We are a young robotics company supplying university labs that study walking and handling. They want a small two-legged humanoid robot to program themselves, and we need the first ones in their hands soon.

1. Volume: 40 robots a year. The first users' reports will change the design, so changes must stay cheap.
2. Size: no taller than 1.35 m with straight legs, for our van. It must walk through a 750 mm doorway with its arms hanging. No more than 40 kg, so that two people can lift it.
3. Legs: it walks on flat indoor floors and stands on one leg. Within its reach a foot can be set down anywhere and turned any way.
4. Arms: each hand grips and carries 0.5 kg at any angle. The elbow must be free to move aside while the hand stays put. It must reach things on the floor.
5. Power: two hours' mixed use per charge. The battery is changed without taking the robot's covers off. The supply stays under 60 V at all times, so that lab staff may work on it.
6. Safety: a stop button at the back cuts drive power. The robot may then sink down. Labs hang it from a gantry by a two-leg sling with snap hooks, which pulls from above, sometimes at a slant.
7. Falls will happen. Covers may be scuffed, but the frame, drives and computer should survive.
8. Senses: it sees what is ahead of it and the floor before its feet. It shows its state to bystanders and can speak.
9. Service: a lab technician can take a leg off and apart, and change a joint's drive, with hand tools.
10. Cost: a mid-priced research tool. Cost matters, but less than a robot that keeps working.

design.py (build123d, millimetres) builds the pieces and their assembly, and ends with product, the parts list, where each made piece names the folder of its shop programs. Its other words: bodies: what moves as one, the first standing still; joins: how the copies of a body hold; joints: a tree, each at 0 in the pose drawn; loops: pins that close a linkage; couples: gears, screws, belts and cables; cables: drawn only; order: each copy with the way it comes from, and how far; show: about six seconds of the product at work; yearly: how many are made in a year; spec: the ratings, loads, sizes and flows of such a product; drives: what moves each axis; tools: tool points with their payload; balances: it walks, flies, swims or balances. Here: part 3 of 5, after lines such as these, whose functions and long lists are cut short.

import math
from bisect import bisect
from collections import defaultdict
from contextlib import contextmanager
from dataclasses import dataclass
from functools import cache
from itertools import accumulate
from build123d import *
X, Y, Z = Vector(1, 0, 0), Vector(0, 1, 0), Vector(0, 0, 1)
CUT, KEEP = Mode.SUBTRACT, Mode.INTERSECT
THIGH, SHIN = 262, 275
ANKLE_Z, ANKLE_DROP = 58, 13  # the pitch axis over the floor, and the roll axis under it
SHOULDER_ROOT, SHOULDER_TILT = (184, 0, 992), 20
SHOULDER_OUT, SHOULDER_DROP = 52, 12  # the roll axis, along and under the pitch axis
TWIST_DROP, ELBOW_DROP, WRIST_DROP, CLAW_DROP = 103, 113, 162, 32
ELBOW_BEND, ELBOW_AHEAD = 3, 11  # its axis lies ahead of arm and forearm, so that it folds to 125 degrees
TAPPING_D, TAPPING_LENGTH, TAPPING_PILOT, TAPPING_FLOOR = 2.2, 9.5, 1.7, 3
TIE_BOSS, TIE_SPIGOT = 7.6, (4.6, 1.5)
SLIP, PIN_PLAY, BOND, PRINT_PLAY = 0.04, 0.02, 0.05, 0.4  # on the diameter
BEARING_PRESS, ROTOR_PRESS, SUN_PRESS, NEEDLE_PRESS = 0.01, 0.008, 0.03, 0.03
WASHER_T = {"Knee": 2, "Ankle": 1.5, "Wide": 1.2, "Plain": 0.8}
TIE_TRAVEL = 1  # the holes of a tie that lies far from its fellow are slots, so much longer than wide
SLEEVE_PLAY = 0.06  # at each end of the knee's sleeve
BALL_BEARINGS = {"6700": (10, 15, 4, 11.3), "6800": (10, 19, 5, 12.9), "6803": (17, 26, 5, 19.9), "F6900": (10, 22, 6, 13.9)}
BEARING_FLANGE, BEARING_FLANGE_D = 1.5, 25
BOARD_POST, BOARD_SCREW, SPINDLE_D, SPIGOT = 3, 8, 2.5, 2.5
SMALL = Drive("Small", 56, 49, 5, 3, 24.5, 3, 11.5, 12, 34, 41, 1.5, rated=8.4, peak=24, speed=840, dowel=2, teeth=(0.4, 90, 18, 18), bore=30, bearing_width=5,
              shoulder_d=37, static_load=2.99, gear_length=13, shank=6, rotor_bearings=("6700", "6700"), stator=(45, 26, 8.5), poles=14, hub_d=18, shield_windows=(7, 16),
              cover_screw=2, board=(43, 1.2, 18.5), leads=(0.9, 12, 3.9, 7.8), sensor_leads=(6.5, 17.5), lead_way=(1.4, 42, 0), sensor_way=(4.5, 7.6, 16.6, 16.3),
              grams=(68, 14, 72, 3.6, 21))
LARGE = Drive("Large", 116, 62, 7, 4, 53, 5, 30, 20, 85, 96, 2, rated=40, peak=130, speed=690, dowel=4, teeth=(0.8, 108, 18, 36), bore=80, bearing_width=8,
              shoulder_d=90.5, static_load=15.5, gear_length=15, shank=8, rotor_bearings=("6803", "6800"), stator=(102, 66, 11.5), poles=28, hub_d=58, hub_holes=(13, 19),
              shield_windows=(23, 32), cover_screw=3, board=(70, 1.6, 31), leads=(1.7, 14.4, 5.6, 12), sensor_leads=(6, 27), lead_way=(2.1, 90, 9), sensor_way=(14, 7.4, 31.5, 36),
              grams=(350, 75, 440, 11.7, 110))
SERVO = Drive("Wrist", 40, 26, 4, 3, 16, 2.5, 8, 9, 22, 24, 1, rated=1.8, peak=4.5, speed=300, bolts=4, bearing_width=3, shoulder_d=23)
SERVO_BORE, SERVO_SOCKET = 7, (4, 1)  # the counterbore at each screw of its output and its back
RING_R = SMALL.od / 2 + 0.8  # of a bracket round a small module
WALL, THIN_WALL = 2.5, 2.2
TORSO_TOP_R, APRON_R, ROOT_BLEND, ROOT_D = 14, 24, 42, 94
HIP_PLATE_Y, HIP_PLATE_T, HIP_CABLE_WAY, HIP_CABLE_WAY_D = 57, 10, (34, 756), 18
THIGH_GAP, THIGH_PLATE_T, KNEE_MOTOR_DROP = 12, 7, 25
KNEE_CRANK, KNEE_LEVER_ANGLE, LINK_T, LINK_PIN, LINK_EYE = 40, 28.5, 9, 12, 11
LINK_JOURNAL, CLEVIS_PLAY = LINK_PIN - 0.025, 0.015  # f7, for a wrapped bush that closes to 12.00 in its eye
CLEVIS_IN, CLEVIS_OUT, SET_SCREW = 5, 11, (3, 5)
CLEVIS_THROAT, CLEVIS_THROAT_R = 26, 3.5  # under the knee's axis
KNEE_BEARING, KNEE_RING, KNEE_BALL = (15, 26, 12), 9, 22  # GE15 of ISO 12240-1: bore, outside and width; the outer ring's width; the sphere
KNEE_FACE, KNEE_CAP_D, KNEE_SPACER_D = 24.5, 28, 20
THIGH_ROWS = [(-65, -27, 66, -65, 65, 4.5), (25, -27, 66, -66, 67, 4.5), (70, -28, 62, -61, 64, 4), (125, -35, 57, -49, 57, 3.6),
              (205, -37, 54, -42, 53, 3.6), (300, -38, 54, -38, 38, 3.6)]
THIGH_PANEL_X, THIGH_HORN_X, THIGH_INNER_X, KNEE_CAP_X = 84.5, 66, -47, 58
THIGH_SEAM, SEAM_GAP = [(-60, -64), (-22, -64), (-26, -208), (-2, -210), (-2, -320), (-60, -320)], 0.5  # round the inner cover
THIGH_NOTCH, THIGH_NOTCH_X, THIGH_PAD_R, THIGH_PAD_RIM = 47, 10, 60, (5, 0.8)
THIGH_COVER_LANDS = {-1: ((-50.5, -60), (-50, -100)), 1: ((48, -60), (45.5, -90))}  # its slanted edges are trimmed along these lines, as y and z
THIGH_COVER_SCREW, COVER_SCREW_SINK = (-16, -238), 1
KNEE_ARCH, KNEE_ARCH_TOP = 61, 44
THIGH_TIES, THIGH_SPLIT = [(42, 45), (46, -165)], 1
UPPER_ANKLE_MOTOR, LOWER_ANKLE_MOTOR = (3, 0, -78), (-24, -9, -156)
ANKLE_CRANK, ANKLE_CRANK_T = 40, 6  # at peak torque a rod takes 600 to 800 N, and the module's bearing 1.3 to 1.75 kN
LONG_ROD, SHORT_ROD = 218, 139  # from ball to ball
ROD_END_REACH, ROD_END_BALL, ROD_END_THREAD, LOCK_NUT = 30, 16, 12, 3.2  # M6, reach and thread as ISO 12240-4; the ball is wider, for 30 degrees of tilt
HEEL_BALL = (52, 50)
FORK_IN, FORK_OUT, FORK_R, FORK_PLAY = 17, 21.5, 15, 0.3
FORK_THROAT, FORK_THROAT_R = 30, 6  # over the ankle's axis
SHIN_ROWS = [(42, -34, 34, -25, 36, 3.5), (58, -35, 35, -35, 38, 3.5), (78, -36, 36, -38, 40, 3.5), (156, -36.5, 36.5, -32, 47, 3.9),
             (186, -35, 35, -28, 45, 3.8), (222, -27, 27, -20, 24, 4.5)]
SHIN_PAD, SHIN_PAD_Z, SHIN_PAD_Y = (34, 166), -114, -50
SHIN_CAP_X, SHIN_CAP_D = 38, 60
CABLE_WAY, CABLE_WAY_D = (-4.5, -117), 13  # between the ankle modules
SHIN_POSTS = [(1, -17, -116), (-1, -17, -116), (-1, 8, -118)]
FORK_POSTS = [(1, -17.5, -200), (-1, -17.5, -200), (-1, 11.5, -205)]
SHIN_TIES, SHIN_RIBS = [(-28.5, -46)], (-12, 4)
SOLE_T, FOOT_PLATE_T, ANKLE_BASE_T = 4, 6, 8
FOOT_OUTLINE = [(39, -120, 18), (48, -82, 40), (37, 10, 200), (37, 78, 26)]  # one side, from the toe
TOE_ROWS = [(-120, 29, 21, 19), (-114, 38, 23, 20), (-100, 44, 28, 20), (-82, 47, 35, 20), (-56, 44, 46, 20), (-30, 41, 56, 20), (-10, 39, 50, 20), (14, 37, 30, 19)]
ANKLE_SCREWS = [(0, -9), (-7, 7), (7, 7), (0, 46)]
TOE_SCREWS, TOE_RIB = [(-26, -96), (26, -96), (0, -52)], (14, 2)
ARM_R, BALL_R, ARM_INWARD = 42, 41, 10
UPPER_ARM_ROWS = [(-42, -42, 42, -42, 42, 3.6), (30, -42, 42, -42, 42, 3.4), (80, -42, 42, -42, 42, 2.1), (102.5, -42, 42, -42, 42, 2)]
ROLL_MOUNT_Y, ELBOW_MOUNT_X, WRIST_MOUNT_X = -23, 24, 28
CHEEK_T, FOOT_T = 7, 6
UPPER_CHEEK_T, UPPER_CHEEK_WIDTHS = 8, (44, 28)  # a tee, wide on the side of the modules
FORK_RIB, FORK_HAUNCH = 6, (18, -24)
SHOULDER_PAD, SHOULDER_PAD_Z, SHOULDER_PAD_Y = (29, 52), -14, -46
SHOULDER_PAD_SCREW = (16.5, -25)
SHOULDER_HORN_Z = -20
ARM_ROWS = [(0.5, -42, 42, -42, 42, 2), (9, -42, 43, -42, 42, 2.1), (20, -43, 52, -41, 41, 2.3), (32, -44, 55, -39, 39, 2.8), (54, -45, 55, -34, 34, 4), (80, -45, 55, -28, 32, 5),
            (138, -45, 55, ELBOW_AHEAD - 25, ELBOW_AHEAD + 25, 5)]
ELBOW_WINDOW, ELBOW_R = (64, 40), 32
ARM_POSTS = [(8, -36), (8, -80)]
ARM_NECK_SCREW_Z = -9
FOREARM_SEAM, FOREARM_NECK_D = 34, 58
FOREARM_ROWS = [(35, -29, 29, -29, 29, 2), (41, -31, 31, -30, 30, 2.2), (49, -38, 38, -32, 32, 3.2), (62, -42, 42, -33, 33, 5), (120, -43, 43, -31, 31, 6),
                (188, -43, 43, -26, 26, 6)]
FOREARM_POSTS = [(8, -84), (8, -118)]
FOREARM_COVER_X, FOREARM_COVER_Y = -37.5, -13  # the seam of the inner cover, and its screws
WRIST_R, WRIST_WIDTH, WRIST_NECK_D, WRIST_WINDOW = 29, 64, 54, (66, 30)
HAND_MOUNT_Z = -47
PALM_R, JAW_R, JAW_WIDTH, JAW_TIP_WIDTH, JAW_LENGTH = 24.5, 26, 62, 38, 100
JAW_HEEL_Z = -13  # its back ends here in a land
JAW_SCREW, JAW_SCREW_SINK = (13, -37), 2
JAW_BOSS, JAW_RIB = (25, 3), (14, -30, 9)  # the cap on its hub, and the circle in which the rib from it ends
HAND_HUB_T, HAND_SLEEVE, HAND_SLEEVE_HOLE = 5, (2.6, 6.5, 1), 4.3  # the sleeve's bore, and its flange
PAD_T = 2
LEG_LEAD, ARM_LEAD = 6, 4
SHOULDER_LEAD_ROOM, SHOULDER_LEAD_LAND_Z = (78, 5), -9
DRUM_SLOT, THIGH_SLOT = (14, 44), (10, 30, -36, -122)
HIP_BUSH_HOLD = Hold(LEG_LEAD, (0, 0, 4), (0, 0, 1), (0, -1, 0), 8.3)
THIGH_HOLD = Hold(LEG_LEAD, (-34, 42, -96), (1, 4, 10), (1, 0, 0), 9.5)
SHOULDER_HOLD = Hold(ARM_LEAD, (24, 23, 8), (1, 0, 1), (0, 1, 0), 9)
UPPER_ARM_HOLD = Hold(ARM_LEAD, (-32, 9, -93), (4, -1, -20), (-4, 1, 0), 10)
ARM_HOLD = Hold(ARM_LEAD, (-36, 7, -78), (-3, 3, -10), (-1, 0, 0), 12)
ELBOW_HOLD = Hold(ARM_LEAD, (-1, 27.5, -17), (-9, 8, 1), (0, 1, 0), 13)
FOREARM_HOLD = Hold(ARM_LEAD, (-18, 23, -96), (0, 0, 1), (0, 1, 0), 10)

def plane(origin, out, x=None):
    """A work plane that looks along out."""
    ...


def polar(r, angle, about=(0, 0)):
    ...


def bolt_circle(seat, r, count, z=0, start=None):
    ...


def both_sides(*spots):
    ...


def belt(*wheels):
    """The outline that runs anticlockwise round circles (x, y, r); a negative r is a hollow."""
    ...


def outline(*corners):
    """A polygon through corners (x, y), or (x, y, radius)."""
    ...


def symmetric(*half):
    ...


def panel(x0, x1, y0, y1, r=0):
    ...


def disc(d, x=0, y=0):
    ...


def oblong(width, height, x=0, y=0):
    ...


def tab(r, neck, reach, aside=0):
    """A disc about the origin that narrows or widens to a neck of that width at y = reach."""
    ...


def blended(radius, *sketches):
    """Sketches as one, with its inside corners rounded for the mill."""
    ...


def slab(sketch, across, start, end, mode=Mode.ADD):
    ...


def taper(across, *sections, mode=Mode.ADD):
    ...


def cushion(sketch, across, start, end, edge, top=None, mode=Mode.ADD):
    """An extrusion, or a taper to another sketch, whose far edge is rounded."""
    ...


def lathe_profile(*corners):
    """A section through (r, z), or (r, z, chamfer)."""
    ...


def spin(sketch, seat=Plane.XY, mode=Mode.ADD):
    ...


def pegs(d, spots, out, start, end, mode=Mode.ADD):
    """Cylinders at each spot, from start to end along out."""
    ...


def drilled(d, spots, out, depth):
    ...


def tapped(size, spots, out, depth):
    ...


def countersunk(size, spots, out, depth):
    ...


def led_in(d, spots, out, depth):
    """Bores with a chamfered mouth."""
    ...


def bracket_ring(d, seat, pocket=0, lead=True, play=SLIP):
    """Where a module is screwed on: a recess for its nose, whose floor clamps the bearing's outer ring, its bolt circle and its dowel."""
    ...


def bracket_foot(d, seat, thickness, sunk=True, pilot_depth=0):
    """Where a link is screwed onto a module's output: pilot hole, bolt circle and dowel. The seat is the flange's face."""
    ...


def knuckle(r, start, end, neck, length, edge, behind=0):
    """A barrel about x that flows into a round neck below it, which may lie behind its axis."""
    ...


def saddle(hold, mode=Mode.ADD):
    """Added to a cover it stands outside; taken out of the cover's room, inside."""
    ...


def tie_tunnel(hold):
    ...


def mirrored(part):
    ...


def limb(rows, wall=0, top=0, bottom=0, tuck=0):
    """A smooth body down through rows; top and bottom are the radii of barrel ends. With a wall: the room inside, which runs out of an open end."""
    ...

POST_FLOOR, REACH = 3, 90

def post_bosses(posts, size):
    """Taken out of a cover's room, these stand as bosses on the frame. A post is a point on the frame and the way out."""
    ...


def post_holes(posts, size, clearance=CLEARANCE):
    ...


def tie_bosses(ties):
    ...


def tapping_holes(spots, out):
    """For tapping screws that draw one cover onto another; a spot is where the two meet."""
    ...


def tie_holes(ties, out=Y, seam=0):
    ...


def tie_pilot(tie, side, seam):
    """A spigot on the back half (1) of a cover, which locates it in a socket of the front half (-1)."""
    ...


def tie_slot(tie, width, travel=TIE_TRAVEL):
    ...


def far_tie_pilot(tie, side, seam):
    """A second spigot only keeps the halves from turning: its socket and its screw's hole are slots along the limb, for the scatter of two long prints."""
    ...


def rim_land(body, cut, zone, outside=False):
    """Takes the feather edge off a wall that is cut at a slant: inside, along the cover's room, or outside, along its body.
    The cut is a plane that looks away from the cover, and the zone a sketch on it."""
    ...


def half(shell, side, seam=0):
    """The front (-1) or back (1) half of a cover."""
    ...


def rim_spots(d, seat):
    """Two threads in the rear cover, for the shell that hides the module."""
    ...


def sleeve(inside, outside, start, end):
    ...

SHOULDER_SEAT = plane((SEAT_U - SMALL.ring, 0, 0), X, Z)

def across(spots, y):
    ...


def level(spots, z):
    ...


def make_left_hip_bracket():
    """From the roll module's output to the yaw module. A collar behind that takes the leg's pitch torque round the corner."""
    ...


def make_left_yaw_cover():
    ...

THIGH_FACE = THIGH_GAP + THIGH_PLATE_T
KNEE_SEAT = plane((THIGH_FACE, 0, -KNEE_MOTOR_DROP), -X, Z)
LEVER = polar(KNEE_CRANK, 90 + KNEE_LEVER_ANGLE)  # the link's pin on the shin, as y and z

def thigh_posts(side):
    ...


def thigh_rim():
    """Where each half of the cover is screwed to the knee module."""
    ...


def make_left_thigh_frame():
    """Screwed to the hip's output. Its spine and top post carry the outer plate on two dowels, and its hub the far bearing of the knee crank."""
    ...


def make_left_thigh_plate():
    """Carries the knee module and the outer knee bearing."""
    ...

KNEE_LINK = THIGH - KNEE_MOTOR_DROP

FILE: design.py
def make_knee_link():
    eyes, waist = (0, -KNEE_LINK), 7
    with BuildPart() as part:
        slab(belt((0, eyes[0], LINK_EYE), (-waist - 20, -24, -20), (-waist - 20, 24 - KNEE_LINK, -20), (0, eyes[1], LINK_EYE), (waist + 20, 24 - KNEE_LINK, -20), (waist + 20, -24, -20)),
             "z", -LINK_T / 2, LINK_T / 2)
        led_in(LINK_PIN + 2, [(0, y, LINK_T / 2) for y in eyes], Z, LINK_T)
    return part.part


def pivot_pin(bore, head, length, thread):
    """Slides through two bearings and the hub between them; a screw and washer in its end clamp the whole stack."""
    r, end = (bore - PIN_PLAY) / 2, 0.3 - length / 2  # short, so that the washer bears on the ring
    with BuildPart() as part:
        spin(lathe_profile((0, length / 2 + 2.5), (head / 2, length / 2 + 2.5, 0.6), (head / 2, length / 2), (r, length / 2), (r, end, 0.5), (0, end)))
        tapped(thread, [(0, 0, end)], -Z, 2 * thread)
    return part.part


ANKLE_FACE = FORK_OUT + BEARING_FLANGE


def make_knee_pin():
    """Its head and the washer are the bearings' dust caps."""
    return pivot_pin(KNEE_BEARING[0], KNEE_CAP_D, 2 * KNEE_FACE, 6)


def make_ankle_pin():
    bore, _, _, race = BALL_BEARINGS["F6900"]
    return pivot_pin(bore, race - 0.2, 2 * ANKLE_FACE, 5)


def make_knee_washer():
    return sleeve(6.4, KNEE_CAP_D, 0, WASHER_T["Knee"])


def make_ankle_washer():
    return sleeve(5.3, 13.6, 0, WASHER_T["Ankle"])


def make_knee_spacer():
    """Between shin and bearing."""
    return sleeve(KNEE_BEARING[0] + 0.1, KNEE_SPACER_D, 0, KNEE_FACE - KNEE_BEARING[2] - CLEVIS_OUT)


def make_knee_sleeve():
    """Keeps the clevis open under the pin's screw."""
    return sleeve(KNEE_BEARING[0] + 0.1, KNEE_SPACER_D - 1, SLEEVE_PLAY - CLEVIS_IN, CLEVIS_IN - SLEEVE_PLAY)


def spherical_ring(outer):
    """One ring of a knee bearing, which needs no preload and follows the cheek as that flexes. z = 0 is the inner ring's face."""
    bore, outside, width = KNEE_BEARING
    with BuildPart() as part:
        add(sleeve(bore, outside, (width - KNEE_RING) / 2, (width + KNEE_RING) / 2) if outer else sleeve(bore, outside, 0, width))
        with Locations((0, 0, width / 2)):
            Sphere(KNEE_BALL / 2 + 0.03 * outer, mode=CUT if outer else KEEP)
    return part.part


@cache
def thigh_body(wall=0):
    calf = polar(74, 33, (0, -THIGH))  # where the calf lies when the knee is folded
    with BuildPart() as body:
        add(limb(THIGH_ROWS, wall, top=65, bottom=38, tuck=9))
        cushion(belt((0, -21, 65.5 - wall), (0, -96, 33 - wall)), "x", 36, THIGH_PANEL_X - wall, 5 - wall, belt((0, -KNEE_MOTOR_DROP, 61.5 - wall), (0, -84, 28 - wall)))
        cushion(belt((0, -104, 46 - 1.4 * wall), (0, -THIGH, 36 - wall)), "x", -16, THIGH_INNER_X + wall, 6 - wall, belt((0, -124, 32 - 1.4 * wall), (0, -THIGH, 27 - wall)))
        if not wall:
            cushion(disc(68, 0, -THIGH), "x", 42, KNEE_CAP_X, 4, disc(56, 0, -THIGH))
            cushion(belt((-12, 39, 37.5), (-8, 10, 50)), "x", THIGH_NOTCH_X + THIGH_NOTCH / 2 + 1, THIGH_HORN_X, 16)
        slab(disc(84 + 2 * wall, *calf), "x", -70, 90, CUT)
    return body.part


def thigh_notch(grow=0):
    return oblong(THIGH_NOTCH + 2 * grow, 150 + 2 * grow, THIGH_NOTCH_X, 88)


@cache
def thigh_shell():
    posts = thigh_posts(-1) + thigh_posts(1)
    with BuildPart() as notch:
        slab(thigh_notch(), "y", -90, 1)
        slab(disc(2 * THIGH_PAD_R), "x", -50, 90, CUT)
    with BuildPart() as floor:
        slab(thigh_notch(THIN_WALL), "y", -90, 3.5)
        slab(disc(2 * (THIGH_PAD_R - THIN_WALL)), "x", -50, 90, CUT)
    with BuildPart() as room:
        add(thigh_body(THIN_WALL))
        add(floor.part, mode=CUT)
        post_bosses(posts + [(spot, X) for spot in rim_spots(LARGE, KNEE_SEAT)], 3)
        tie_bosses(THIGH_TIES[:1])
        slab(tie_slot(THIGH_TIES[1], TIE_BOSS, 2 * TIE_TRAVEL), "y", -REACH, REACH, CUT)
        pegs(TIE_BOSS, [(THIGH_INNER_X, *THIGH_COVER_SCREW)], X, 0, TAPPING_LENGTH + 3, CUT)
    with BuildPart() as shell:
        add(thigh_body())
        add(room.part, mode=CUT)
        add(notch.part, mode=CUT)
        slab(disc(88), "x", -50, -THIGH_FACE, CUT)
        slab(oblong(KNEE_ARCH, 160, -2, KNEE_ARCH_TOP - THIGH - 80), "y", -90, 90, CUT)
        slab(panel(-THIGH_FACE - 2, THIGH_FACE + 2, -THIGH, 64 - THIGH, 5), "y", 0, 90, CUT)
        slab(panel(SHIN_OUT, OUTER_BALL_X + 13, -THIGH, 92 - THIGH, 5), "y", 20, 90, CUT)  # for the outer crank and rod end, when the knee is folded
        slab(panel(SHIN_OUT, OUTER_BALL_X + 13, -THIGH, 58 - THIGH), "y", 16, 20, CUT)  # and through the floor of the calf's hollow
        post_holes(posts, 3)
        countersunk(3, thigh_rim(), X, THIGH_PANEL_X - THIGH_FACE - LARGE.length)
        tie_holes(THIGH_TIES)
        drilled(5.5, [(THIGH_INNER_X, *THIGH_COVER_SCREW)], -X, COVER_SCREW_SINK)
        drilled(TAPPING_PILOT, [(THIGH_INNER_X, *THIGH_COVER_SCREW)], -X, TAPPING_LENGTH + 3)
    return shell.part


def inner_zone(gap=0):
    with BuildPart() as zone:
        slab(Pos(gap, gap) * outline(*THIGH_SEAM), "y", -90, 90)
        pegs(12, [spot for spot, out in thigh_posts(-1) + thigh_posts(1) if out.X < 0], -X, -1, 20)
    return zone.part


def thigh_half(side):
    top, bottom = (Vector(x + SEAM_GAP, 0, z + SEAM_GAP) for x, z in THIGH_SEAM[1:3])
    with BuildPart() as cover:
        add(half(thigh_shell(), side, THIGH_SPLIT))
        add(inner_zone(SEAM_GAP), mode=CUT)
        rim_land(thigh_body(THIN_WALL), plane(top, Y.cross(bottom - top).normalized(), -Y), panel(-70, 70, -40, SEAM_GAP))
        tie_pilot(THIGH_TIES[0], side, THIGH_SPLIT)
        far_tie_pilot(THIGH_TIES[1], side, THIGH_SPLIT)
    return cover.part


def make_left_thigh_front():
    return thigh_half(-1)


def make_left_thigh_back():
    return thigh_half(1)


def make_left_thigh_cover():
    with BuildPart() as cover:
        add(thigh_shell())
        slab(oblong(*THIGH_SLOT), "y", 25, 60, CUT)  # for the cable
        saddle(THIGH_HOLD)
        tie_tunnel(THIGH_HOLD)
        add(inner_zone(), mode=KEEP)
        for side, (top, bottom) in THIGH_COVER_LANDS.items():
            slab(outline(top, bottom, (side * 60, bottom[1]), (side * 60, top[1])), "x", THIGH_INNER_X, 0, CUT)
    return cover.part


def make_thigh_pad():
    """The black pad that the yoke sweeps over, in the notch at the top of the thigh. It has a sunk rim."""
    rim, step = THIGH_PAD_RIM
    with BuildPart() as field:
        slab(disc(2 * (THIGH_PAD_R + PAD_T)), "x", -40, 40)
        slab(Pos(-THIGH_NOTCH_X, 0) * thigh_notch(-rim), "y", -90, 0, KEEP)
    with BuildPart() as pad:
        slab(disc(2 * (THIGH_PAD_R + PAD_T - step)), "x", -40, 40)
        slab(Pos(-THIGH_NOTCH_X, 0) * thigh_notch(-0.4), "y", -90, 0, KEEP)
        add(field.part)
        slab(disc(2 * THIGH_PAD_R), "x", -40, 40, CUT)
    return pad.part


# ================================================================ shins
UPPER_SEAT, LOWER_SEAT = plane(UPPER_ANKLE_MOTOR, X, Z), plane(LOWER_ANKLE_MOTOR, -X, -Z)
SHIN_IN, SHIN_OUT = LOWER_ANKLE_MOTOR[0] - SMALL.ring, UPPER_ANKLE_MOTOR[0] + SMALL.ring
SHIN_SEAM = -2


def shin_posts(side):
    posts = [((SHIN_OUT if way > 0 else SHIN_IN, y, z), X * way) for way, y, z in SHIN_POSTS] + [((way * FORK_OUT, y, z), X * way) for way, y, z in FORK_POSTS]
    return [(spot, out) for spot, out in posts if (spot[1] - SHIN_SEAM) * side > 0]


def shin_cups():
    cup = SMALL.od / 2 + 3.5
    return belt((*UPPER_ANKLE_MOTOR[1:], cup), (-36, -113.5, -11), (*LOWER_ANKLE_MOTOR[1:], cup), (27, -120.5, -11))


LEVER_SET_SCREWS = [(side * (CLEVIS_IN + CLEVIS_OUT) / 2, LEVER[0] - LINK_JOURNAL / 2 - SET_SCREW[1], LEVER[1]) for side in (-1, 1)]


def shin_clevis():
    return belt((0, 0, 15), (*LEVER, LINK_EYE), (-40, -10, -20), (-16, -60, 6), (14, -60, 6))


def shin_fork():
    return belt((0, -SHIN, FORK_R), (FORK_R + 60, -232, -60), (8, -172, 8), (-22, -172, 8), (-FORK_R - 60, -232, -60))


def make_left_shin_frame():
    """Knee clevis with its lever, two cups for the ankle modules, and the ankle fork."""
    lower, cups, clevis, fork = LOWER_ANKLE_MOTOR[1:], shin_cups(), shin_clevis(), shin_fork()
    with BuildPart() as part:
        slab(clevis, "x", -CLEVIS_OUT, CLEVIS_OUT)
        slab(fork, "x", -FORK_OUT, FORK_OUT)
        slab(panel(SHIN_OUT, 30, -190, -40), "y", -50, 50, CUT)
        slab(panel(-CLEVIS_IN, CLEVIS_IN, -CLEVIS_THROAT, 60, CLEVIS_THROAT_R), "y", -50, 50, CUT)
        slab(panel(-FORK_IN - FORK_PLAY, FORK_IN + FORK_PLAY, -SHIN - FORK_THROAT, FORK_THROAT - SHIN, FORK_THROAT_R), "y", -50, 50, CUT)
        slab(cups, "x", LOWER_ANKLE_MOTOR[0], SHIN_OUT)
        for end, start, z in ((clevis, -CLEVIS_OUT, (-70, -30)), (fork, -FORK_OUT, (-200, -160))):
            slab((blended(6, cups, end) & panel(-50, 50, *z)).faces()[0], "x", start, SHIN_OUT)
        slab(belt((*lower, RING_R), *[(y, z, 5) for way, y, z in SHIN_POSTS[::-1] if way < 0]), "x", SHIN_IN, SHIN_OUT)
        slab(belt((-2, -203, 10), (0, -230, 8.5)), "x", -FORK_OUT, FORK_OUT, CUT)
        bracket_ring(SMALL, UPPER_SEAT, UPPER_ANKLE_MOTOR[0] - SHIN_IN)
        bracket_ring(SMALL, LOWER_SEAT, FORK_OUT - LOWER_ANKLE_MOTOR[0])
        drilled(CABLE_WAY_D, [(SHIN_OUT, *CABLE_WAY)], X, SHIN_OUT - SHIN_IN)
        led_in(KNEE_BEARING[0], [(CLEVIS_OUT, 0, 0)], X, 2 * CLEVIS_OUT)
        led_in(LINK_JOURNAL + CLEVIS_PLAY, [(CLEVIS_OUT, *LEVER)], X, 2 * CLEVIS_OUT)
        pegs(SET_SCREW[0], LEVER_SET_SCREWS, Y, -1, LINK_EYE, CUT)
        led_in(BALL_BEARINGS["F6900"][1] - BEARING_PRESS, [(FORK_OUT, 0, -SHIN)], X, 2 * FORK_OUT)
        for spot, out in shin_posts(-1) + shin_posts(1):
            tapped(3, [spot], out, 7)
    return part.part


def bush_profile(hole, length):
    r = hole / 2 - 0.1
    return lathe_profile((r - 1.2, -length, 0.3), (r, -length), (r, 0), (r + 1, 0), (r + 1, 1.2), (r - 1.2, 1.2, 0.6))


def make_cable_bush():
    """Lines the cables' way through the shin frame."""
    with BuildPart() as part:
        spin(bush_profile(CABLE_WAY_D, SHIN_OUT - SHIN_IN))
    return part.part


def make_hip_bush():
    """Lines the harness's way through the hip plate. It is slit, to go over the lead once the plug is through, and a rib in it ends in a saddle."""
    r = LEG_LEAD / 2
    with BuildPart() as part:
        spin(bush_profile(HIP_CABLE_WAY_D, HIP_PLATE_T))
        slab(panel(-2, 2, 0, HIP_CABLE_WAY_D), "z", -HIP_PLATE_T, 2, CUT)
        slab(outline((-r, 0), (-HIP_BUSH_HOLD.depth, 0), (-HIP_BUSH_HOLD.depth, 1 - HIP_PLATE_T)), "x", -r, r)
        saddle(HIP_BUSH_HOLD)
        tie_tunnel(HIP_BUSH_HOLD)
    return part.part


def make_ankle_crank():
    with BuildPart() as part:
        slab(belt((0, 0, SMALL.flange_d / 2), (ANKLE_CRANK, 0, 7)), "z", 0, ANKLE_CRANK_T)
        bracket_foot(SMALL, Plane.XY, ANKLE_CRANK_T)
        drilled(6, [(ANKLE_CRANK, 0, ANKLE_CRANK_T)], Z, ANKLE_CRANK_T)
    return part.part


def push_rod(centres):
    """M6 at both ends, for the rod ends and their lock nuts."""
    end = centres / 2 - ROD_END_REACH + ROD_END_THREAD - 1
    body = centres / 2 - ROD_END_REACH - LOCK_NUT - 3.8
    with BuildPart() as part:
        spin(lathe_profile((0, -end), (3, -end, 0.6), (3, -body), (4, -body, 0.5), (4, body, 0.5), (3, body), (3, end, 0.6), (0, end)))
    return part.part


def make_long_rod():
    return push_rod(LONG_ROD)


def make_short_rod():
    return push_rod(SHORT_ROD)


def shin_pad_outline(grow=0):
    return oblong(SHIN_PAD[0] + 2 * grow, SHIN_PAD[1] + 2 * grow, 0, SHIN_PAD_Z)


def shin_body(wall=0):
    motor = UPPER_ANKLE_MOTOR[1:]
    with BuildPart() as body:
        add(limb(SHIN_ROWS, wall))
        taper("y", (oblong(64 - 2 * wall, 186 - 2 * wall, 0, -109), -29), (shin_pad_outline(5 - wall), SHIN_PAD_Y + wall + bool(wall) * PAD_T))
        cushion(belt((*motor, 34 - wall), (-4, -116, 20 - wall)), "x", -10, UPPER_ANKLE_MOTOR[0] - SMALL.length - 2.8 + wall, 3.5 - wall, belt((*motor, 31 - wall), (-3, -106, 13 - wall)))
        slab(disc(SHIN_CAP_D - 2 * wall, *motor), "x", 0, SHIN_CAP_X - wall)
    return body.part


def shin_ribs():
    """Behind the pad, and seated on the frame: they take a fall on the shins, not the screws.."""
    with BuildPart() as ribs:
        for x in SHIN_RIBS:
            slab(panel(SHIN_PAD_Y, -28, LOWER_ANKLE_MOTOR[2] - 4, UPPER_ANKLE_MOTOR[2] + 8), "x", x - WALL / 2, x + WALL / 2)
        slab(offset(shin_cups(), BOND, mode=Mode.PRIVATE).face(), "x", SHIN_IN, SHIN_OUT, CUT)
    return ribs.part


@cache
def shin_shell():
    posts = shin_posts(-1) + shin_posts(1)
    with BuildPart() as room:
        add(shin_body(THIN_WALL))
        post_bosses(posts, 3)
        tie_bosses(SHIN_TIES)
        add(shin_ribs(), mode=CUT)
    with BuildPart() as shell:
        add(shin_body())
        add(room.part, mode=CUT)
        slab(panel(-CLEVIS_OUT - 2, CLEVIS_OUT + 2, -50, 10), "y", -34, 0, CUT)
        slab(shin_pad_outline(0.3), "y", SHIN_PAD_Y - 1, SHIN_PAD_Y + PAD_T, CUT)
        slab(belt((*LOWER_ANKLE_MOTOR[1:], 19), (28, -190, 14), (28, -124, 6)), "x", -50, SHIN_IN, CUT)  # for the inner crank
        rim_land(room.part, plane((SHIN_IN, 0, 0), -X, -Y), panel(-30, -12, -198, -170))
        slab(panel(SHIN_OUT, SHIN_CAP_X - THIN_WALL, -240, -30, 4), "y", 10, 60, CUT)  # for the outer crank and rod
        slab(panel(SHIN_OUT, 50, -240, -108, 4), "y", 10, 60, CUT)
        slab(panel(10, 60, -112, UPPER_ANKLE_MOTOR[2]).cut(disc(SHIN_CAP_D, *UPPER_ANKLE_MOTOR[1:])), "x", SHIN_OUT, 50, CUT)  # up to the rim of the cap
        slab(panel(SHIN_OUT, 50, -240, -192, 4), "y", SHIN_SEAM, 60, CUT)
        post_holes(posts, 3)
        tie_holes(SHIN_TIES, Y, SHIN_SEAM)
    return shell.part


def shin_cover(side):
    """The back cover ends beside the long rod."""
    with BuildPart() as cover:
        add(shin_shell())
        slab(panel(-60, SHIN_OUT + 5, SHIN_SEAM, 60), "z", -240, 0, KEEP if side > 0 else CUT)
        tie_pilot(SHIN_TIES[0], side, SHIN_SEAM)
    return cover.part


def make_left_shin_front():
    return shin_cover(-1)


def make_left_shin_back():
    return shin_cover(1)


def pad(sketch):
    with BuildPart() as part:
        slab(sketch, "z", 0, PAD_T)
    return part.part


def make_shin_pad():
    return pad(oblong(*SHIN_PAD))


def make_calf_pad():
    return pad(disc(56))


# ================================================================ ankles and feet
FOOT_TOP = SOLE_T + FOOT_PLATE_T
ROLL_Z = ANKLE_Z - ANKLE_DROP
OUTER_BALL_X = UPPER_ANKLE_MOTOR[0] + SMALL.face + ANKLE_CRANK_T + ROD_END_BALL / 2
INNER_BALL_X = LOWER_ANKLE_MOTOR[0] - SMALL.face - ANKLE_CRANK_T - ROD_END_BALL / 2
HEEL_POST_T = 9


def make_ankle_cross():
    """The pitch pin runs along x through the origin, the roll pin along y under it."""
    bore, _, _, race = BALL_BEARINGS["F6900"]
    side = FORK_IN - 4
    with BuildPart() as part:
        slab(panel(-side, side, -ANKLE_DROP - 9, 9, 1), "x", -side, side)
        pegs(race - 0.1, [(0, 0, 0)], X, -FORK_IN, FORK_IN)
        pegs(race - 0.1, [(0, 0, -ANKLE_DROP)], Y, -FORK_IN, FORK_IN)
        led_in(bore, [(FORK_IN, 0, 0)], X, 2 * FORK_IN)
        led_in(bore, [(0, -FORK_IN, -ANKLE_DROP)], -Y, 2 * FORK_IN)
    return part.part


def make_left_ankle_block():
    """Two lugs for the roll bearings, and two posts for the rod ends."""
    base, (heel, height) = FOOT_TOP + ANKLE_BASE_T, HEEL_BALL
    faces = [(OUTER_BALL_X - ROD_END_BALL / 2, X), (INNER_BALL_X + ROD_END_BALL / 2, -X)]
    with BuildPart() as part:
        slab(outline((-FORK_R, -FORK_OUT), (FORK_R, -FORK_OUT), (FORK_R, FORK_OUT), (faces[0][0], heel - 7), (faces[0][0], heel + 7), (faces[1][0], heel + 7), (faces[1][0], heel - 7),
                     (-FORK_R, FORK_OUT + 6, 8)), "z", FOOT_TOP, base)
        for side in (-1, 1):
            slab(Pos(0, ROLL_Z) * tab(FORK_R, 2 * FORK_R, base - ROLL_Z), "y", side * (FORK_IN + FORK_PLAY), side * FORK_OUT)
        for x, out in faces:
            slab(panel(heel - 7, heel + 7, base, height + 6), "x", x, x - out.X * HEEL_POST_T)
            drilled(6, [(x, heel, height)], out, HEEL_POST_T)
        led_in(BALL_BEARINGS["F6900"][1] - BEARING_PRESS, [(0, -FORK_OUT, ROLL_Z)], -Y, 2 * FORK_OUT)
        drilled(5, level(ANKLE_SCREWS, base), Z, ANKLE_BASE_T)
    return part.part


def foot_outline(grow=0):
    return symmetric(*[(x + grow, y + math.copysign(grow, y) * (k in (0, len(FOOT_OUTLINE) - 1)), r) for k, (x, y, r) in enumerate(FOOT_OUTLINE)])


def make_foot_plate():
    with BuildPart() as part:
        slab(foot_outline(), "z", SOLE_T, FOOT_TOP)
        slab(panel(-19, 19, -108, -64, 10), "z", SOLE_T, FOOT_TOP, CUT)
        countersunk(5, level(ANKLE_SCREWS, SOLE_T), -Z, FOOT_PLATE_T)
        drilled(2.6, level(TOE_SCREWS, FOOT_TOP), Z, FOOT_PLATE_T)
        drilled(5.2, level(TOE_SCREWS, SOLE_T), -Z, FOOT_PLATE_T - TAPPING_FLOOR)
    return part.part


def make_sole():
    """With windows for the foot's screws."""
    *middle, heel = ANKLE_SCREWS
    with BuildPart() as part:
        slab(foot_outline(), "z", 0, SOLE_T)
        slab(belt(*[(*spot, 6) for spot in middle[::-1]]), "z", 0, SOLE_T, CUT)
        drilled(12, level([heel, *TOE_SCREWS], SOLE_T), Z, SOLE_T)
    return part.part


def toe_body(wall=0):
    """A tent over the forefoot: upright rim, hollow flanks and a round ridge."""
    sections = []
    for y, width, ridge, rim in TOE_ROWS:
        width, ridge, rim, rise = width - wall, ridge - 1.5 * wall, rim - 1.5 * wall, ridge - rim
        flank = [(width, rim), (0.62 * width, rim + 0.3 * rise), (0.3 * width, rim + 0.78 * rise)]
        crest = Edge.make_spline([Vector(x, y, z) for x, z in [*flank, (0, ridge), *[(-x, z) for x, z in flank[::-1]]]], parameters=list(range(7)))
        rim_line = [(-width, y, rim), (-width, y, FOOT_TOP - wall), (width, y, FOOT_TOP - wall), (width, y, rim)]
        sections.append(Wire([crest, *(Edge.make_line(a, b) for a, b in zip(rim_line, rim_line[1:]))]))
    return Solid.make_loft(sections)


def toe_rib():
    """Runs up the middle of the foot, and widens toward the ankle."""
    width, height = TOE_RIB
    with BuildPart() as rib:
        add(Pos(0, 0, height) * toe_body())
        slab(symmetric((width / 2 - 3, TOE_ROWS[1][0], 3), (width / 2, 0)), "z", FOOT_TOP + 4, 80, KEEP)
    return rib.part


def make_foot_shell():
    with BuildPart() as room:
        add(toe_body(WALL))
        slab(panel(-60, 60, -116, -FORK_OUT - 11), "z", 0, 80, KEEP)
        pegs(8, level(TOE_SCREWS, 0), Z, 0, 80, CUT)
    with BuildPart() as shell:
        add(toe_body())
        add(toe_rib())
        add(room.part, mode=CUT)
        slab(panel(-29, 29, -FORK_OUT - 8, 40, 8), "z", 0, 80, CUT)
        slab(outline((-FORK_OUT - 8, 22), (-FORK_OUT - 8, 80), (40, 80), (40, 18)), "x", -60, 60, CUT)
        drilled(TAPPING_PILOT, level(TOE_SCREWS, FOOT_TOP), -Z, TAPPING_LENGTH - TAPPING_FLOOR + 1)
    return shell.part


# ================================================================ shoulders and upper arms
SHOULDER_FOOT = plane((SHOULDER_SEAT.origin.X + SMALL.face, 0, 0), X, Z)
ROLL_SEAT = plane((SHOULDER_OUT, ROLL_MOUNT_Y, -SHOULDER_DROP), -Y, X)
ARM_FOOT = plane((0, ROLL_MOUNT_Y - SMALL.face, 0), -Y, Z)
TWIST_SEAT = plane((0, 0, SMALL.face - TWIST_DROP), -Z, -Y)
BALL_SIDES = (ROLL_MOUNT_Y - SMALL.ring, ROLL_MOUNT_Y + SMALL.length + 5.2)
SHOULDER_TIES = [(14, 26), (13, -32)]
UPPER_ARM_TIES = both_sides((33, -66))

def make_left_shoulder_bracket():
    """From the pitch module's output to the roll module."""
    root, front = SHOULDER_FOOT.origin.X, BALL_SIDES[0]
    with BuildPart() as part:
        slab(belt((SHOULDER_OUT, -SHOULDER_DROP, RING_R), (root + FOOT_T, 17, 0), (root, 17, 0), (root, -17, 0), (root + FOOT_T + 0.5, -26, -9)), "y", front, ROLL_MOUNT_Y)
        slab(Rot(0, 0, -90) * tab(17, 34, front), "x", root, root + FOOT_T)
        bracket_ring(SMALL, ROLL_SEAT)
        bracket_foot(SMALL, SHOULDER_FOOT, FOOT_T, sunk=False)
    return part.part


def shoulder_rim():
    return [(spot, Y) for spot in rim_spots(SMALL, ROLL_SEAT)]


def shoulder_body(wall=0):
    with BuildPart() as body:
        spin(outline((0, -50), (BALL_R - 12 - wall, -50), (BALL_R + 1 - wall, 0, 100), (BALL_R - 12 - wall, 50), (0, 50)), plane((SHOULDER_OUT, 0, -SHOULDER_DROP), Y))
        slab(panel(0, 120, BALL_SIDES[0] - 1, BALL_SIDES[1] + 1), "z", -80, 80, KEEP)
        taper("x", (disc(ROOT_D - 3 - 2 * wall), 0.6 - wall), (disc(2 * (BALL_R - 3 - wall), 0, 2 - SHOULDER_DROP), SHOULDER_OUT - 4))
    return body.part


@cache
def shoulder_shell():
    """A barrel on a cone, flattened where the arm's cheeks pass over it and open in the armpit."""
    swept = lambda grow: belt((SHOULDER_OUT, -SHOULDER_DROP, ARM_R + 1.5 + grow), (SHOULDER_OUT - 58, -70, 12 + grow), (SHOULDER_OUT + 30, -70, 12 + grow))
    hanging = Vector(-math.sin(tilt := math.radians(SHOULDER_TILT + ARM_INWARD)), 0, -math.cos(tilt))
    armpit = plane(Vector(SHOULDER_OUT, 0, -SHOULDER_DROP) + hanging * 46, hanging, Y)
    with BuildPart() as room:
        add(shoulder_body(THIN_WALL))
        slab(swept(THIN_WALL), "y", BALL_SIDES[1] - THIN_WALL, 60, CUT)
        tie_bosses(SHOULDER_TIES)
        post_bosses(shoulder_rim(), 2)
        saddle(SHOULDER_HOLD, CUT)
    with BuildPart() as shell:
        add(shoulder_body())
        add(room.part, mode=CUT)
        slab(swept(0), "y", BALL_SIDES[1], 60, CUT)
        slab(swept(0), "y", -60, BALL_SIDES[0] + 0.5, CUT)
        for start, end in ((BALL_SIDES[1], 60), (-60, BALL_SIDES[0] + 0.5)):  # the cone's two horns end blunt
            slab(panel(0, 5, -40, SHOULDER_HORN_Z), "y", start, end, CUT)
        pegs(2 * ARM_R + 6, [armpit.origin], hanging, 0, 54, CUT)
        rim_land(room.part, armpit, disc(2 * ARM_R + 6))
        slab(disc(18, SHOULDER_OUT - 13, 4 - SHOULDER_DROP), "y", 20, 60, CUT)  # for the cable
        slab(disc(SHOULDER_LEAD_ROOM[0]), "x", 0, SHOULDER_LEAD_ROOM[1], CUT)  # the flat back passes over the lead from the torso
        slab(disc(SHOULDER_LEAD_ROOM[0]) & panel(BALL_SIDES[1], 60, -40, SHOULDER_LEAD_LAND_Z), "x", 0, 2 * SHOULDER_LEAD_ROOM[1], CUT)  # its slanted wall ends in a land
        tie_tunnel(SHOULDER_HOLD)
        tie_holes(SHOULDER_TIES)
        post_holes(shoulder_rim(), 2)
    return shell.part


def make_left_shoulder_front():
    return half(shoulder_shell(), -1)


def make_left_shoulder_back():
    return half(shoulder_shell(), 1)


def upper_arm_posts():
    return [(spot, -Y) for spot in across(both_sides(SHOULDER_PAD_SCREW), ARM_FOOT.origin.Y - UPPER_CHEEK_T)]


def make_upper_arm_bracket():
    """From the roll module's output down to the twist module."""
    cheek, floor, (wide, narrow) = ARM_FOOT.origin.Y, TWIST_SEAT.origin.Z - SMALL.ring, UPPER_CHEEK_WIDTHS
    shape = lambda width: belt((0, 0, 17), (5 - wide / 2, SHOULDER_PAD_SCREW[1], 5), (-width / 2, floor + 20, 0), (-width / 2, floor, 0), (width / 2, floor, 0),
                               (width / 2, floor + 20, 0), (wide / 2 - 5, SHOULDER_PAD_SCREW[1], 5))
    with BuildPart() as part:
        slab(shape(wide), "y", cheek - UPPER_CHEEK_T / 2, cheek)
        slab(shape(narrow), "y", cheek - UPPER_CHEEK_T, cheek)
        slab(tab(RING_R, wide, cheek), "z", floor, TWIST_SEAT.origin.Z)
        bracket_ring(SMALL, TWIST_SEAT, lead=False)  # undercut, so the lead-in is the bearing's own
        bracket_foot(SMALL, ARM_FOOT, UPPER_CHEEK_T)
        drilled(2.5, [spot for spot, _ in upper_arm_posts()], -Y, UPPER_CHEEK_T)
    return part.part


def shoulder_pad_outline(grow=0):
    return oblong(SHOULDER_PAD[0] + 2 * grow, SHOULDER_PAD[1] + 2 * grow, 0, SHOULDER_PAD_Z)


def upper_arm_body(wall=0):
    with BuildPart() as body:
        add(Rot(0, 0, 90) * limb(UPPER_ARM_ROWS, wall, top=ARM_R, tuck=14))
        for side in (-1, 1):
            taper("y", (shoulder_pad_outline(11 - wall), side * 34), (shoulder_pad_outline(6 - wall), side * (-SHOULDER_PAD_Y - wall - bool(wall) * PAD_T)))
    return body.part


@cache
def upper_arm_shell():
    with BuildPart() as room:
        add(upper_arm_body(THIN_WALL))
        post_bosses(upper_arm_posts(), 2.5)
        tie_bosses(UPPER_ARM_TIES)
        saddle(UPPER_ARM_HOLD, CUT)
    with BuildPart() as shell:
        add(upper_arm_body())
        add(room.part, mode=CUT)
        slab(belt((0, 0, BALL_R + 1.5), (42, -8, 14), (30, 60, 50), (-60, -20, 50)), "y", BALL_SIDES[0] - 0.6, BALL_SIDES[1] + 0.8, CUT)
        for side in (-1, 1):
            slab(shoulder_pad_outline(0.3), "y", side * (-SHOULDER_PAD_Y - PAD_T), side * 60, CUT)
        post_holes(upper_arm_posts(), 2.5)
        tie_holes(UPPER_ARM_TIES, -Y)
        tie_tunnel(UPPER_ARM_HOLD)
    return shell.part


def make_left_upper_arm_front():
    return half(upper_arm_shell(), -1)


def make_left_upper_arm_back():
    return half(upper_arm_shell(), 1)


def make_shoulder_pad():
    """Notched for the two screws beside it."""
    with BuildPart() as part:
        slab(oblong(*SHOULDER_PAD), "z", 0, PAD_T)
        drilled(5.2, level(both_sides((SHOULDER_PAD_SCREW[0], SHOULDER_PAD_SCREW[1] - SHOULDER_PAD_Z)), PAD_T), Z, PAD_T)
    return part.part


# ================================================================ elbows
FORK_FOOT = plane((0, 0, 0), -Z, -X)
ELBOW_SEAT = plane((ELBOW_MOUNT_X, 0, 0), X, Z)
FORK_CHEEK = plane((ELBOW_MOUNT_X + SMALL.face, -ELBOW_AHEAD, -ELBOW_DROP), X, Z)
ELBOW_FOOT = plane((0, ELBOW_AHEAD, -FOREARM_SEAM), Z, X)
ELBOW_FOOT_T = 5
ARM_TIES, ARM_FRONT_TIES, ARM_SEAM = [(-35, -40)], [(49, -88), (47, -120), (-37, -9)], 0.5
FORK_HALF = 14
ARM_NECK_POST = ((FORK_CHEEK.origin.X + CHEEK_T / 2, -FORK_HALF, ARM_NECK_SCREW_Z), -Y)


def arm_posts(side):
    return [((FORK_CHEEK.origin.X + CHEEK_T + FORK_RIB, side * y, z), X) for y, z in ARM_POSTS]


def make_left_elbow_fork():
    """From the twist module's output down to the elbow module's output, with a haunch under its foot and a rib down its back."""
    cheek, (haunch, low), ((_, first), (_, last)) = FORK_CHEEK.origin.X, FORK_HAUNCH, ARM_POSTS
    with BuildPart() as part:
        slab(Rot(0, 0, -90) * tab(17, 2 * FORK_HALF, haunch), "z", -FOOT_T, 0)
        slab(panel(-FORK_HALF, FORK_HALF, low, 0), "x", haunch, cheek)
        slab(belt((-ELBOW_AHEAD, -ELBOW_DROP, 17), (2, last - 2, FORK_HALF - 2), (FORK_HALF, 0, 0), (-FORK_HALF, 0, 0), (-FORK_HALF, low, 0)), "x", cheek, cheek + CHEEK_T)
        slab(belt((0, first + 6, FORK_HALF - 2), (0, last, FORK_HALF - 2)), "x", cheek, cheek + CHEEK_T + FORK_RIB)
        bracket_foot(SMALL, FORK_FOOT, FOOT_T, sunk=False)
        bracket_foot(SMALL, FORK_CHEEK, CHEEK_T)
        for spot, out in arm_posts(-1) + arm_posts(1) + [ARM_NECK_POST]:
            tapped(2.5, [spot], out, 6)
    return part.part


def arm_body(wall=0):
    return limb(ARM_ROWS, wall, bottom=25, tuck=7)


@cache
def arm_shell():
    posts, (width, rise) = arm_posts(-1) + arm_posts(1) + [ARM_NECK_POST], ELBOW_WINDOW
    with BuildPart() as room:
        add(arm_body(THIN_WALL))
        post_bosses(posts, 2.5)
        tie_bosses(ARM_TIES + ARM_FRONT_TIES)
        saddle(ARM_HOLD, CUT)
    with BuildPart() as shell:
        add(arm_body())
        add(room.part, mode=CUT)
        slab(panel(-width / 2, width / 2 - 1.5, -200, rise - ELBOW_DROP, 5), "y", -60, -ELBOW_AHEAD, CUT)
        slab(belt((-ELBOW_AHEAD, -ELBOW_DROP, ELBOW_R + 1), (0, -ELBOW_DROP - 45, ELBOW_R + 3)), "x", -width / 2, width / 2 - 1.5, CUT)
        post_holes(posts, 2.5)
        tie_holes(ARM_TIES)
        tie_holes(ARM_FRONT_TIES, -Y, ARM_SEAM)
        tie_tunnel(ARM_HOLD)
    return shell.part


def make_left_arm_front():
    return half(arm_shell(), -1, ARM_SEAM)


def make_left_arm_back():
    return half(arm_shell(), 1, ARM_SEAM)


def make_left_elbow_bracket():
    """From the elbow module to the forearm's roll servo."""
    outer = ELBOW_MOUNT_X + SMALL.ring
    with BuildPart() as part:
        slab(tab(RING_R, 24, -FOREARM_SEAM, ELBOW_AHEAD), "x", ELBOW_MOUNT_X, outer)
        slab(Pos(0, ELBOW_AHEAD) * Rot(0, 0, -90) * tab(12, 24, outer), "z", -FOREARM_SEAM, ELBOW_FOOT_T - FOREARM_SEAM)
        bracket_ring(SMALL, ELBOW_SEAT)
        bracket_foot(SERVO, ELBOW_FOOT, ELBOW_FOOT_T)
    return part.part


def elbow_rim():
    return [(spot, -X) for spot in rim_spots(SMALL, ELBOW_SEAT)]


def make_left_elbow_cover():
    inner, outer = 1 - ELBOW_WINDOW[0] / 2, ELBOW_MOUNT_X + SMALL.ring
    with BuildPart() as room:
        add(knuckle(ELBOW_R - THIN_WALL, inner + THIN_WALL, outer + 6, FOREARM_NECK_D - 2 * THIN_WALL, FOREARM_SEAM + 1, 0.5, ELBOW_AHEAD))
        slab(disc(SMALL.od + 1), "x", ELBOW_MOUNT_X - SMALL.length - 0.5, outer + 2)
        slab(panel(ELBOW_AHEAD - 13, ELBOW_AHEAD + 13, -FOREARM_SEAM - 1, -12), "x", 0, outer + 2)
        slab(tab(RING_R + 0.5, 25.5, -FOREARM_SEAM - 0.5, ELBOW_AHEAD), "x", ELBOW_MOUNT_X - 0.5, outer + 2)
        post_bosses(elbow_rim(), 2)
        saddle(ELBOW_HOLD, CUT)
    with BuildPart() as cover:
        add(knuckle(ELBOW_R, inner, outer + 1, FOREARM_NECK_D, FOREARM_SEAM, 1.5, ELBOW_AHEAD))
        add(room.part, mode=CUT)
        slab(outline((ELBOW_MOUNT_X - 0.5, 0), (ELBOW_MOUNT_X - 0.5, -7.5), (outer + 2, -17), (outer + 2, 0)), "z", -FOREARM_SEAM - 1, -20, CUT)  # a land beside the bracket
        slab(disc(16, -2, -15), "x", inner - 1, inner + 4, CUT)  # for the cable
        post_holes(elbow_rim(), 2)
        tie_tunnel(ELBOW_HOLD)
    return cover.part


# ================================================================ forearms, wrists and claws
FOREARM_SEAT = plane((0, 0, -FOREARM_SEAM - SERVO.face), Z, X)
WRIST_SEAT = plane((WRIST_MOUNT_X, 0, 0), X, Z)
FOREARM_CHEEK = plane((WRIST_MOUNT_X + SERVO.face, 0, -WRIST_DROP), X, Z)
FOREARM_CHEEK_T, FOREARM_BACK, FOREARM_NECK = 6, 37, (26.5, 30, -56)  # the neck's radius, its width and where it ends
FOREARM_TIES = [(-33, -74), (-33, -116)]
FOREARM_COVER_SCREWS = [(FOREARM_COVER_X, FOREARM_COVER_Y, z) for _, z in FOREARM_TIES]
HAND_SEAT = plane((0, 0, HAND_MOUNT_Z), -Z, X)
PALM_FOOT = plane((0, 0, 0), -Z, X)
PALM_T = 6
CLAW_HALF = (SERVO.length + SERVO.face) / 2
CLAW_SEAT = plane((CLAW_HALF - SERVO.face, 0, -CLAW_DROP), X, -Z)
JAW_FOOT = plane((CLAW_HALF, 0, 0), X, Z)
JAW_CAP_X = JAW_WIDTH / 2 - JAW_BOSS[1] - 2  # the ledge that the cap is bonded on


def forearm_posts(side):
    return [((FOREARM_BACK, side * y, z), X) for y, z in FOREARM_POSTS]


def make_forearm_frame():
    """From the roll servo, stepping outward, down to the wrist servo's output. It fills the cover's neck, and is thickest where it first steps outward."""
    cheek, top, leg, t = FOREARM_CHEEK.origin.X, FOREARM_SEAT.origin.Z + SERVO.ring, SERVO.od / 2 + 0.5, FOREARM_CHEEK_T
    (r, width, step), clear = FOREARM_NECK, WRIST_R + 3 - WRIST_DROP
    with BuildPart() as part:
        slab(outline((leg, step), (FOREARM_BACK, step), (FOREARM_BACK, clear + 6), (cheek + t, clear + 6), (cheek + t, -200), (cheek, -200), (cheek, clear), (r, clear), (r, step - 20),
                     (leg, step - 20)), "y", -width / 2, width / 2)
        slab(belt((0, -WRIST_DROP, 12), (width / 2, clear, 0), (width / 2, step, 0), (-width / 2, step, 0), (-width / 2, clear, 0)), "x", 0, 50, KEEP)
        slab((disc(2 * r) & panel(leg, r, -width / 2, width / 2)).faces()[0], "z", step, top)
        slab(Rot(0, 0, -90) * tab(leg, width, leg), "z", FOREARM_SEAT.origin.Z, top)
        bracket_ring(SERVO, FOREARM_SEAT, lead=False)
        bracket_foot(SERVO, FOREARM_CHEEK, t)
        for spot, out in forearm_posts(-1) + forearm_posts(1):
            tapped(2.5, [spot], out, 6)
    return part.part


def forearm_body(wall=0):
    return limb(FOREARM_ROWS, wall, bottom=26, tuck=6)


@cache
def forearm_shell():
    posts, (width, rise) = forearm_posts(-1) + forearm_posts(1), WRIST_WINDOW
    with BuildPart() as room:
        add(forearm_body(THIN_WALL))
        slab(disc(FOREARM_NECK_D - 3), "z", -FOREARM_SEAM - 8, -FOREARM_SEAM)
        post_bosses(posts, 2.5)
        tie_bosses(FOREARM_TIES)
        saddle(FOREARM_HOLD, CUT)
        pegs(TIE_BOSS - 1, FOREARM_COVER_SCREWS, X, -10, 4, CUT)
    with BuildPart() as shell:
        add(forearm_body())
        add(room.part, mode=CUT)
        slab(panel(-width / 2, width / 2 - 0.2, -230, rise - WRIST_DROP, 4), "y", -60, 60, CUT)
        post_holes(posts, 2.5)
        tie_holes(FOREARM_TIES)
        tapping_holes(FOREARM_COVER_SCREWS, -X)
        tie_tunnel(FOREARM_HOLD)
    return shell.part


def forearm_inner_zone(gap=0):
    """The inner side, and the whole of the cheek that it ends in."""
    cheek = WRIST_WINDOW[1] - WRIST_DROP - 4
    return outline((-60, 0), (FOREARM_COVER_X, 0), (FOREARM_COVER_X, cheek + gap), (0, cheek + gap), (0, -230), (-60, -230))


def forearm_half(side):
    with BuildPart() as cover:
        add(half(forearm_shell(), side, ARM_SEAM))
        slab(forearm_inner_zone(SEAM_GAP), "y", -60, 60, CUT)
        rim_land(forearm_body(THIN_WALL), plane((FOREARM_COVER_X, 0, 0), -X, -Y), panel(-40, 40, FOREARM_TIES[0][1] + TIE_BOSS, 0))
    return cover.part


def make_left_forearm_front():
    return forearm_half(-1)


def make_left_forearm_back():
    return forearm_half(1)


def make_left_forearm_cover():
    with BuildPart() as cover:
        add(forearm_shell())
        slab(forearm_inner_zone(), "y", -60, 60, KEEP)
        rim_land(forearm_body(), plane((FOREARM_COVER_X, 0, 0), X), panel(-20, 20, -60, -FOREARM_SEAM), outside=True)
    return cover.part


@cache
def wrist_shell():
    """Holds the wrist pitch servo across it and the hand roll servo in its neck."""
    with BuildPart() as room:
        slab(disc(2 * (WRIST_R - 3)), "x", 3 - WRIST_WIDTH / 2, WRIST_MOUNT_X)
        slab(disc(WRIST_NECK_D - 6), "z", HAND_MOUNT_Z, -8)
    with BuildPart() as shell:
        add(knuckle(WRIST_R, -WRIST_WIDTH / 2, WRIST_WIDTH / 2, WRIST_NECK_D, SERVO.ring - HAND_MOUNT_Z, 2.5))
        add(room.part, mode=CUT)
        bracket_ring(SERVO, WRIST_SEAT, play=PRINT_PLAY)
        bracket_ring(SERVO, HAND_SEAT, play=PRINT_PLAY)
        drilled(14, [(-WRIST_WIDTH / 2, 0, 0)], -X, 4)  # the cable comes in on the axis
    return shell.part


def make_wrist_front():
    return half(wrist_shell(), -1)


def make_wrist_back():
    return half(wrist_shell(), 1)


def sleeved_foot(seat):
    """Where a printed hub goes onto a servo: a pilot hole, and a hole for each sleeve."""
    led_in(SERVO.pilot + PRINT_PLAY, [seat.origin], -seat.z_dir, HAND_HUB_T)
    drilled(HAND_SLEEVE_HOLE, bolt_circle(seat, SERVO.out_r, SERVO.bolts, HAND_HUB_T), seat.z_dir, HAND_HUB_T)


def make_hand_sleeve():
    """Bonded in a printed hub, and seated in the servo's counterbore: it takes the screw's clamp, and drives the hub as a dowel. z = 0 is the servo's face."""
    (bore, flange, flange_t), r, end = HAND_SLEEVE, (SERVO_SOCKET[0] - PIN_PLAY) / 2, -SERVO_SOCKET[1]
    with BuildPart() as part:
        spin(lathe_profile((bore / 2, end), (r, end, 0.15), (r, HAND_HUB_T), (flange / 2, HAND_HUB_T), (flange / 2, HAND_HUB_T + flange_t), (bore / 2, HAND_HUB_T + flange_t)))
    return part.part


def make_palm():
    """A barrel for the claw servo; its screws are reached through the opening between the jaws."""
    with BuildPart() as part:
        slab(disc(2 * PALM_R, 0, -CLAW_DROP), "x", 0.3 - CLAW_HALF, CLAW_HALF - 1)
        slab(panel(-15, 15, -16, -PALM_T + 1), "x", 0.3 - CLAW_HALF, CLAW_HALF - 1)
        spin(outline((0, 0), (22, 0), (22, -2), (19, -PALM_T + 0.5), (0, -PALM_T + 0.5)))
        slab(disc(SERVO.od + 0.5, 0, -CLAW_DROP), "x", -CLAW_HALF, CLAW_SEAT.origin.X, CUT)
        slab(panel(-9.3, 9.3, -9.3, 9.3, 2.5), "z", -CLAW_DROP - PALM_R - 1, -HAND_HUB_T, CUT)
        bracket_ring(SERVO, CLAW_SEAT, play=PRINT_PLAY)
        sleeved_foot(PALM_FOOT)
        slab(panel(-CLAW_HALF + 2, 0, -2, 2), "z", -16, -SPIGOT - 0.5, CUT)  # for the cable
    return part.part


def make_left_jaw():
    """One is screwed to the claw servo's output, the other, turned round, to its back."""
    wide, tip = JAW_WIDTH / 2, JAW_TIP_WIDTH / 2
    with BuildPart() as part:
        slab(outline((0.2, -20), (24, -8), (27, -56, 40), (7, -JAW_LENGTH, 3), (0.2, -JAW_LENGTH), (0.2, -84), (9, -60, 12), (0.2, -38)), "x", -wide, wide)
        slab(symmetric((wide - 4, 0), (wide, -30, 30), (wide, -64, 30), (tip, -JAW_LENGTH, 6)), "y", -1, 40, KEEP)
        slab(disc(2 * JAW_R + 1.4), "x", -wide, CLAW_HALF, CUT)
        slab(panel(0, 40, JAW_HEEL_Z, 0), "x", -wide, CLAW_HALF, CUT)
        cushion(disc(2 * JAW_R), "x", CLAW_HALF, wide - JAW_BOSS[1], 4)
        cushion(belt((0, 0, JAW_BOSS[0] / 2 - 2), JAW_RIB), "x", CLAW_HALF + HAND_HUB_T, wide - 0.5, 1.5)
        drilled(JAW_BOSS[0], [(wide, 0, 0)], X, wide - JAW_CAP_X)
        drilled(JAW_BOSS[0] - 2, [(wide, 0, 0)], X, wide - CLAW_HALF - HAND_HUB_T)
        sleeved_foot(JAW_FOOT)
        drilled(5.5, [(-wide, *JAW_SCREW)], -X, JAW_SCREW_SINK)  # the screw in its side is for clipping a tool or a pad to the finger
        drilled(TAPPING_PILOT, [(-wide, *JAW_SCREW)], -X, JAW_SCREW_SINK + TAPPING_LENGTH + 1)
    return part.part


def make_jaw_cap():
    """The round boss on a jaw's hub, over its screws."""
    with BuildPart() as part:
        cushion(disc(JAW_BOSS[0] - PRINT_PLAY), "z", 0, JAW_WIDTH / 2 - JAW_CAP_X, 2.5)
    return part.part


# ================================================================ mirrored pieces of the right side
def make_right_hip_bracket():
    return mirrored(make_left_hip_bracket())


def make_right_yaw_cover():
    return mirrored(make_left_yaw_cover())


def make_right_thigh_frame():
    return mirrored(make_left_thigh_frame())


def make_right_thigh_plate():
    return mirrored(make_left_thigh_plate())


def make_right_thigh_front():
    return mirrored(make_left_thigh_front())


def make_right_thigh_back():
    return mirrored(make_left_thigh_back())


def make_right_thigh_cover():
    return mirrored(make_left_thigh_cover())


def make_right_shin_frame():
    return mirrored(make_left_shin_frame())


def make_right_shin_front():
    return mirrored(make_left_shin_front())


def make_right_shin_back():
    return mirrored(make_left_shin_back())


def make_right_ankle_block():
    return mirrored(make_left_ankle_block())


def make_right_shoulder_bracket():
    return mirrored(make_left_shoulder_bracket())


def make_right_shoulder_front():
    return mirrored(make_left_shoulder_front())


def make_right_shoulder_back():
    return mirrored(make_left_shoulder_back())


def make_right_upper_arm_front():
    return mirrored(make_left_upper_arm_front())


def make_right_upper_arm_back():
    return mirrored(make_left_upper_arm_back())


def make_right_elbow_fork():
    return mirrored(make_left_elbow_fork())


def make_right_arm_front():
    return mirrored(make_left_arm_front())


def make_right_arm_back():
    return mirrored(make_left_arm_back())


def make_right_elbow_bracket():
    return mirrored(make_left_elbow_bracket())


def make_right_elbow_cover():
    return mirrored(make_left_elbow_cover())


def make_right_forearm_front():
    return mirrored(make_left_forearm_front())


def make_right_forearm_back():
    return mirrored(make_left_forearm_back())


def make_right_forearm_cover():
    return mirrored(make_left_forearm_cover())


def make_right_jaw():
    return mirrored(make_left_jaw())


# ================================================================ putting it together
PLACES, BODIES = defaultdict(list), defaultdict(list)
JOINS, JOINTS, LOOPS, COUPLES, DRIVES, MOTORS, TOOLS, CABLES, ORDER = ([] for _ in range(9))
BENCHES = [ORDER]
SCREWS, LINKS = {}, {}
SIDE = {1: "left", -1: "right"}
HERE = Location()
STANDARD = {"socket": "ISO4762", "button": "ISO7380", "countersunk": "ISO10642"}


def listed(vector):
    return [round(v, 4) + 0.0 for v in vector]


@contextmanager
def bench(name):
    """What is put inside is built aside, as a group."""
    BENCHES.append([])
    yield "@" + name
    ORDER.append({"group": name, "steps": BENCHES.pop()})
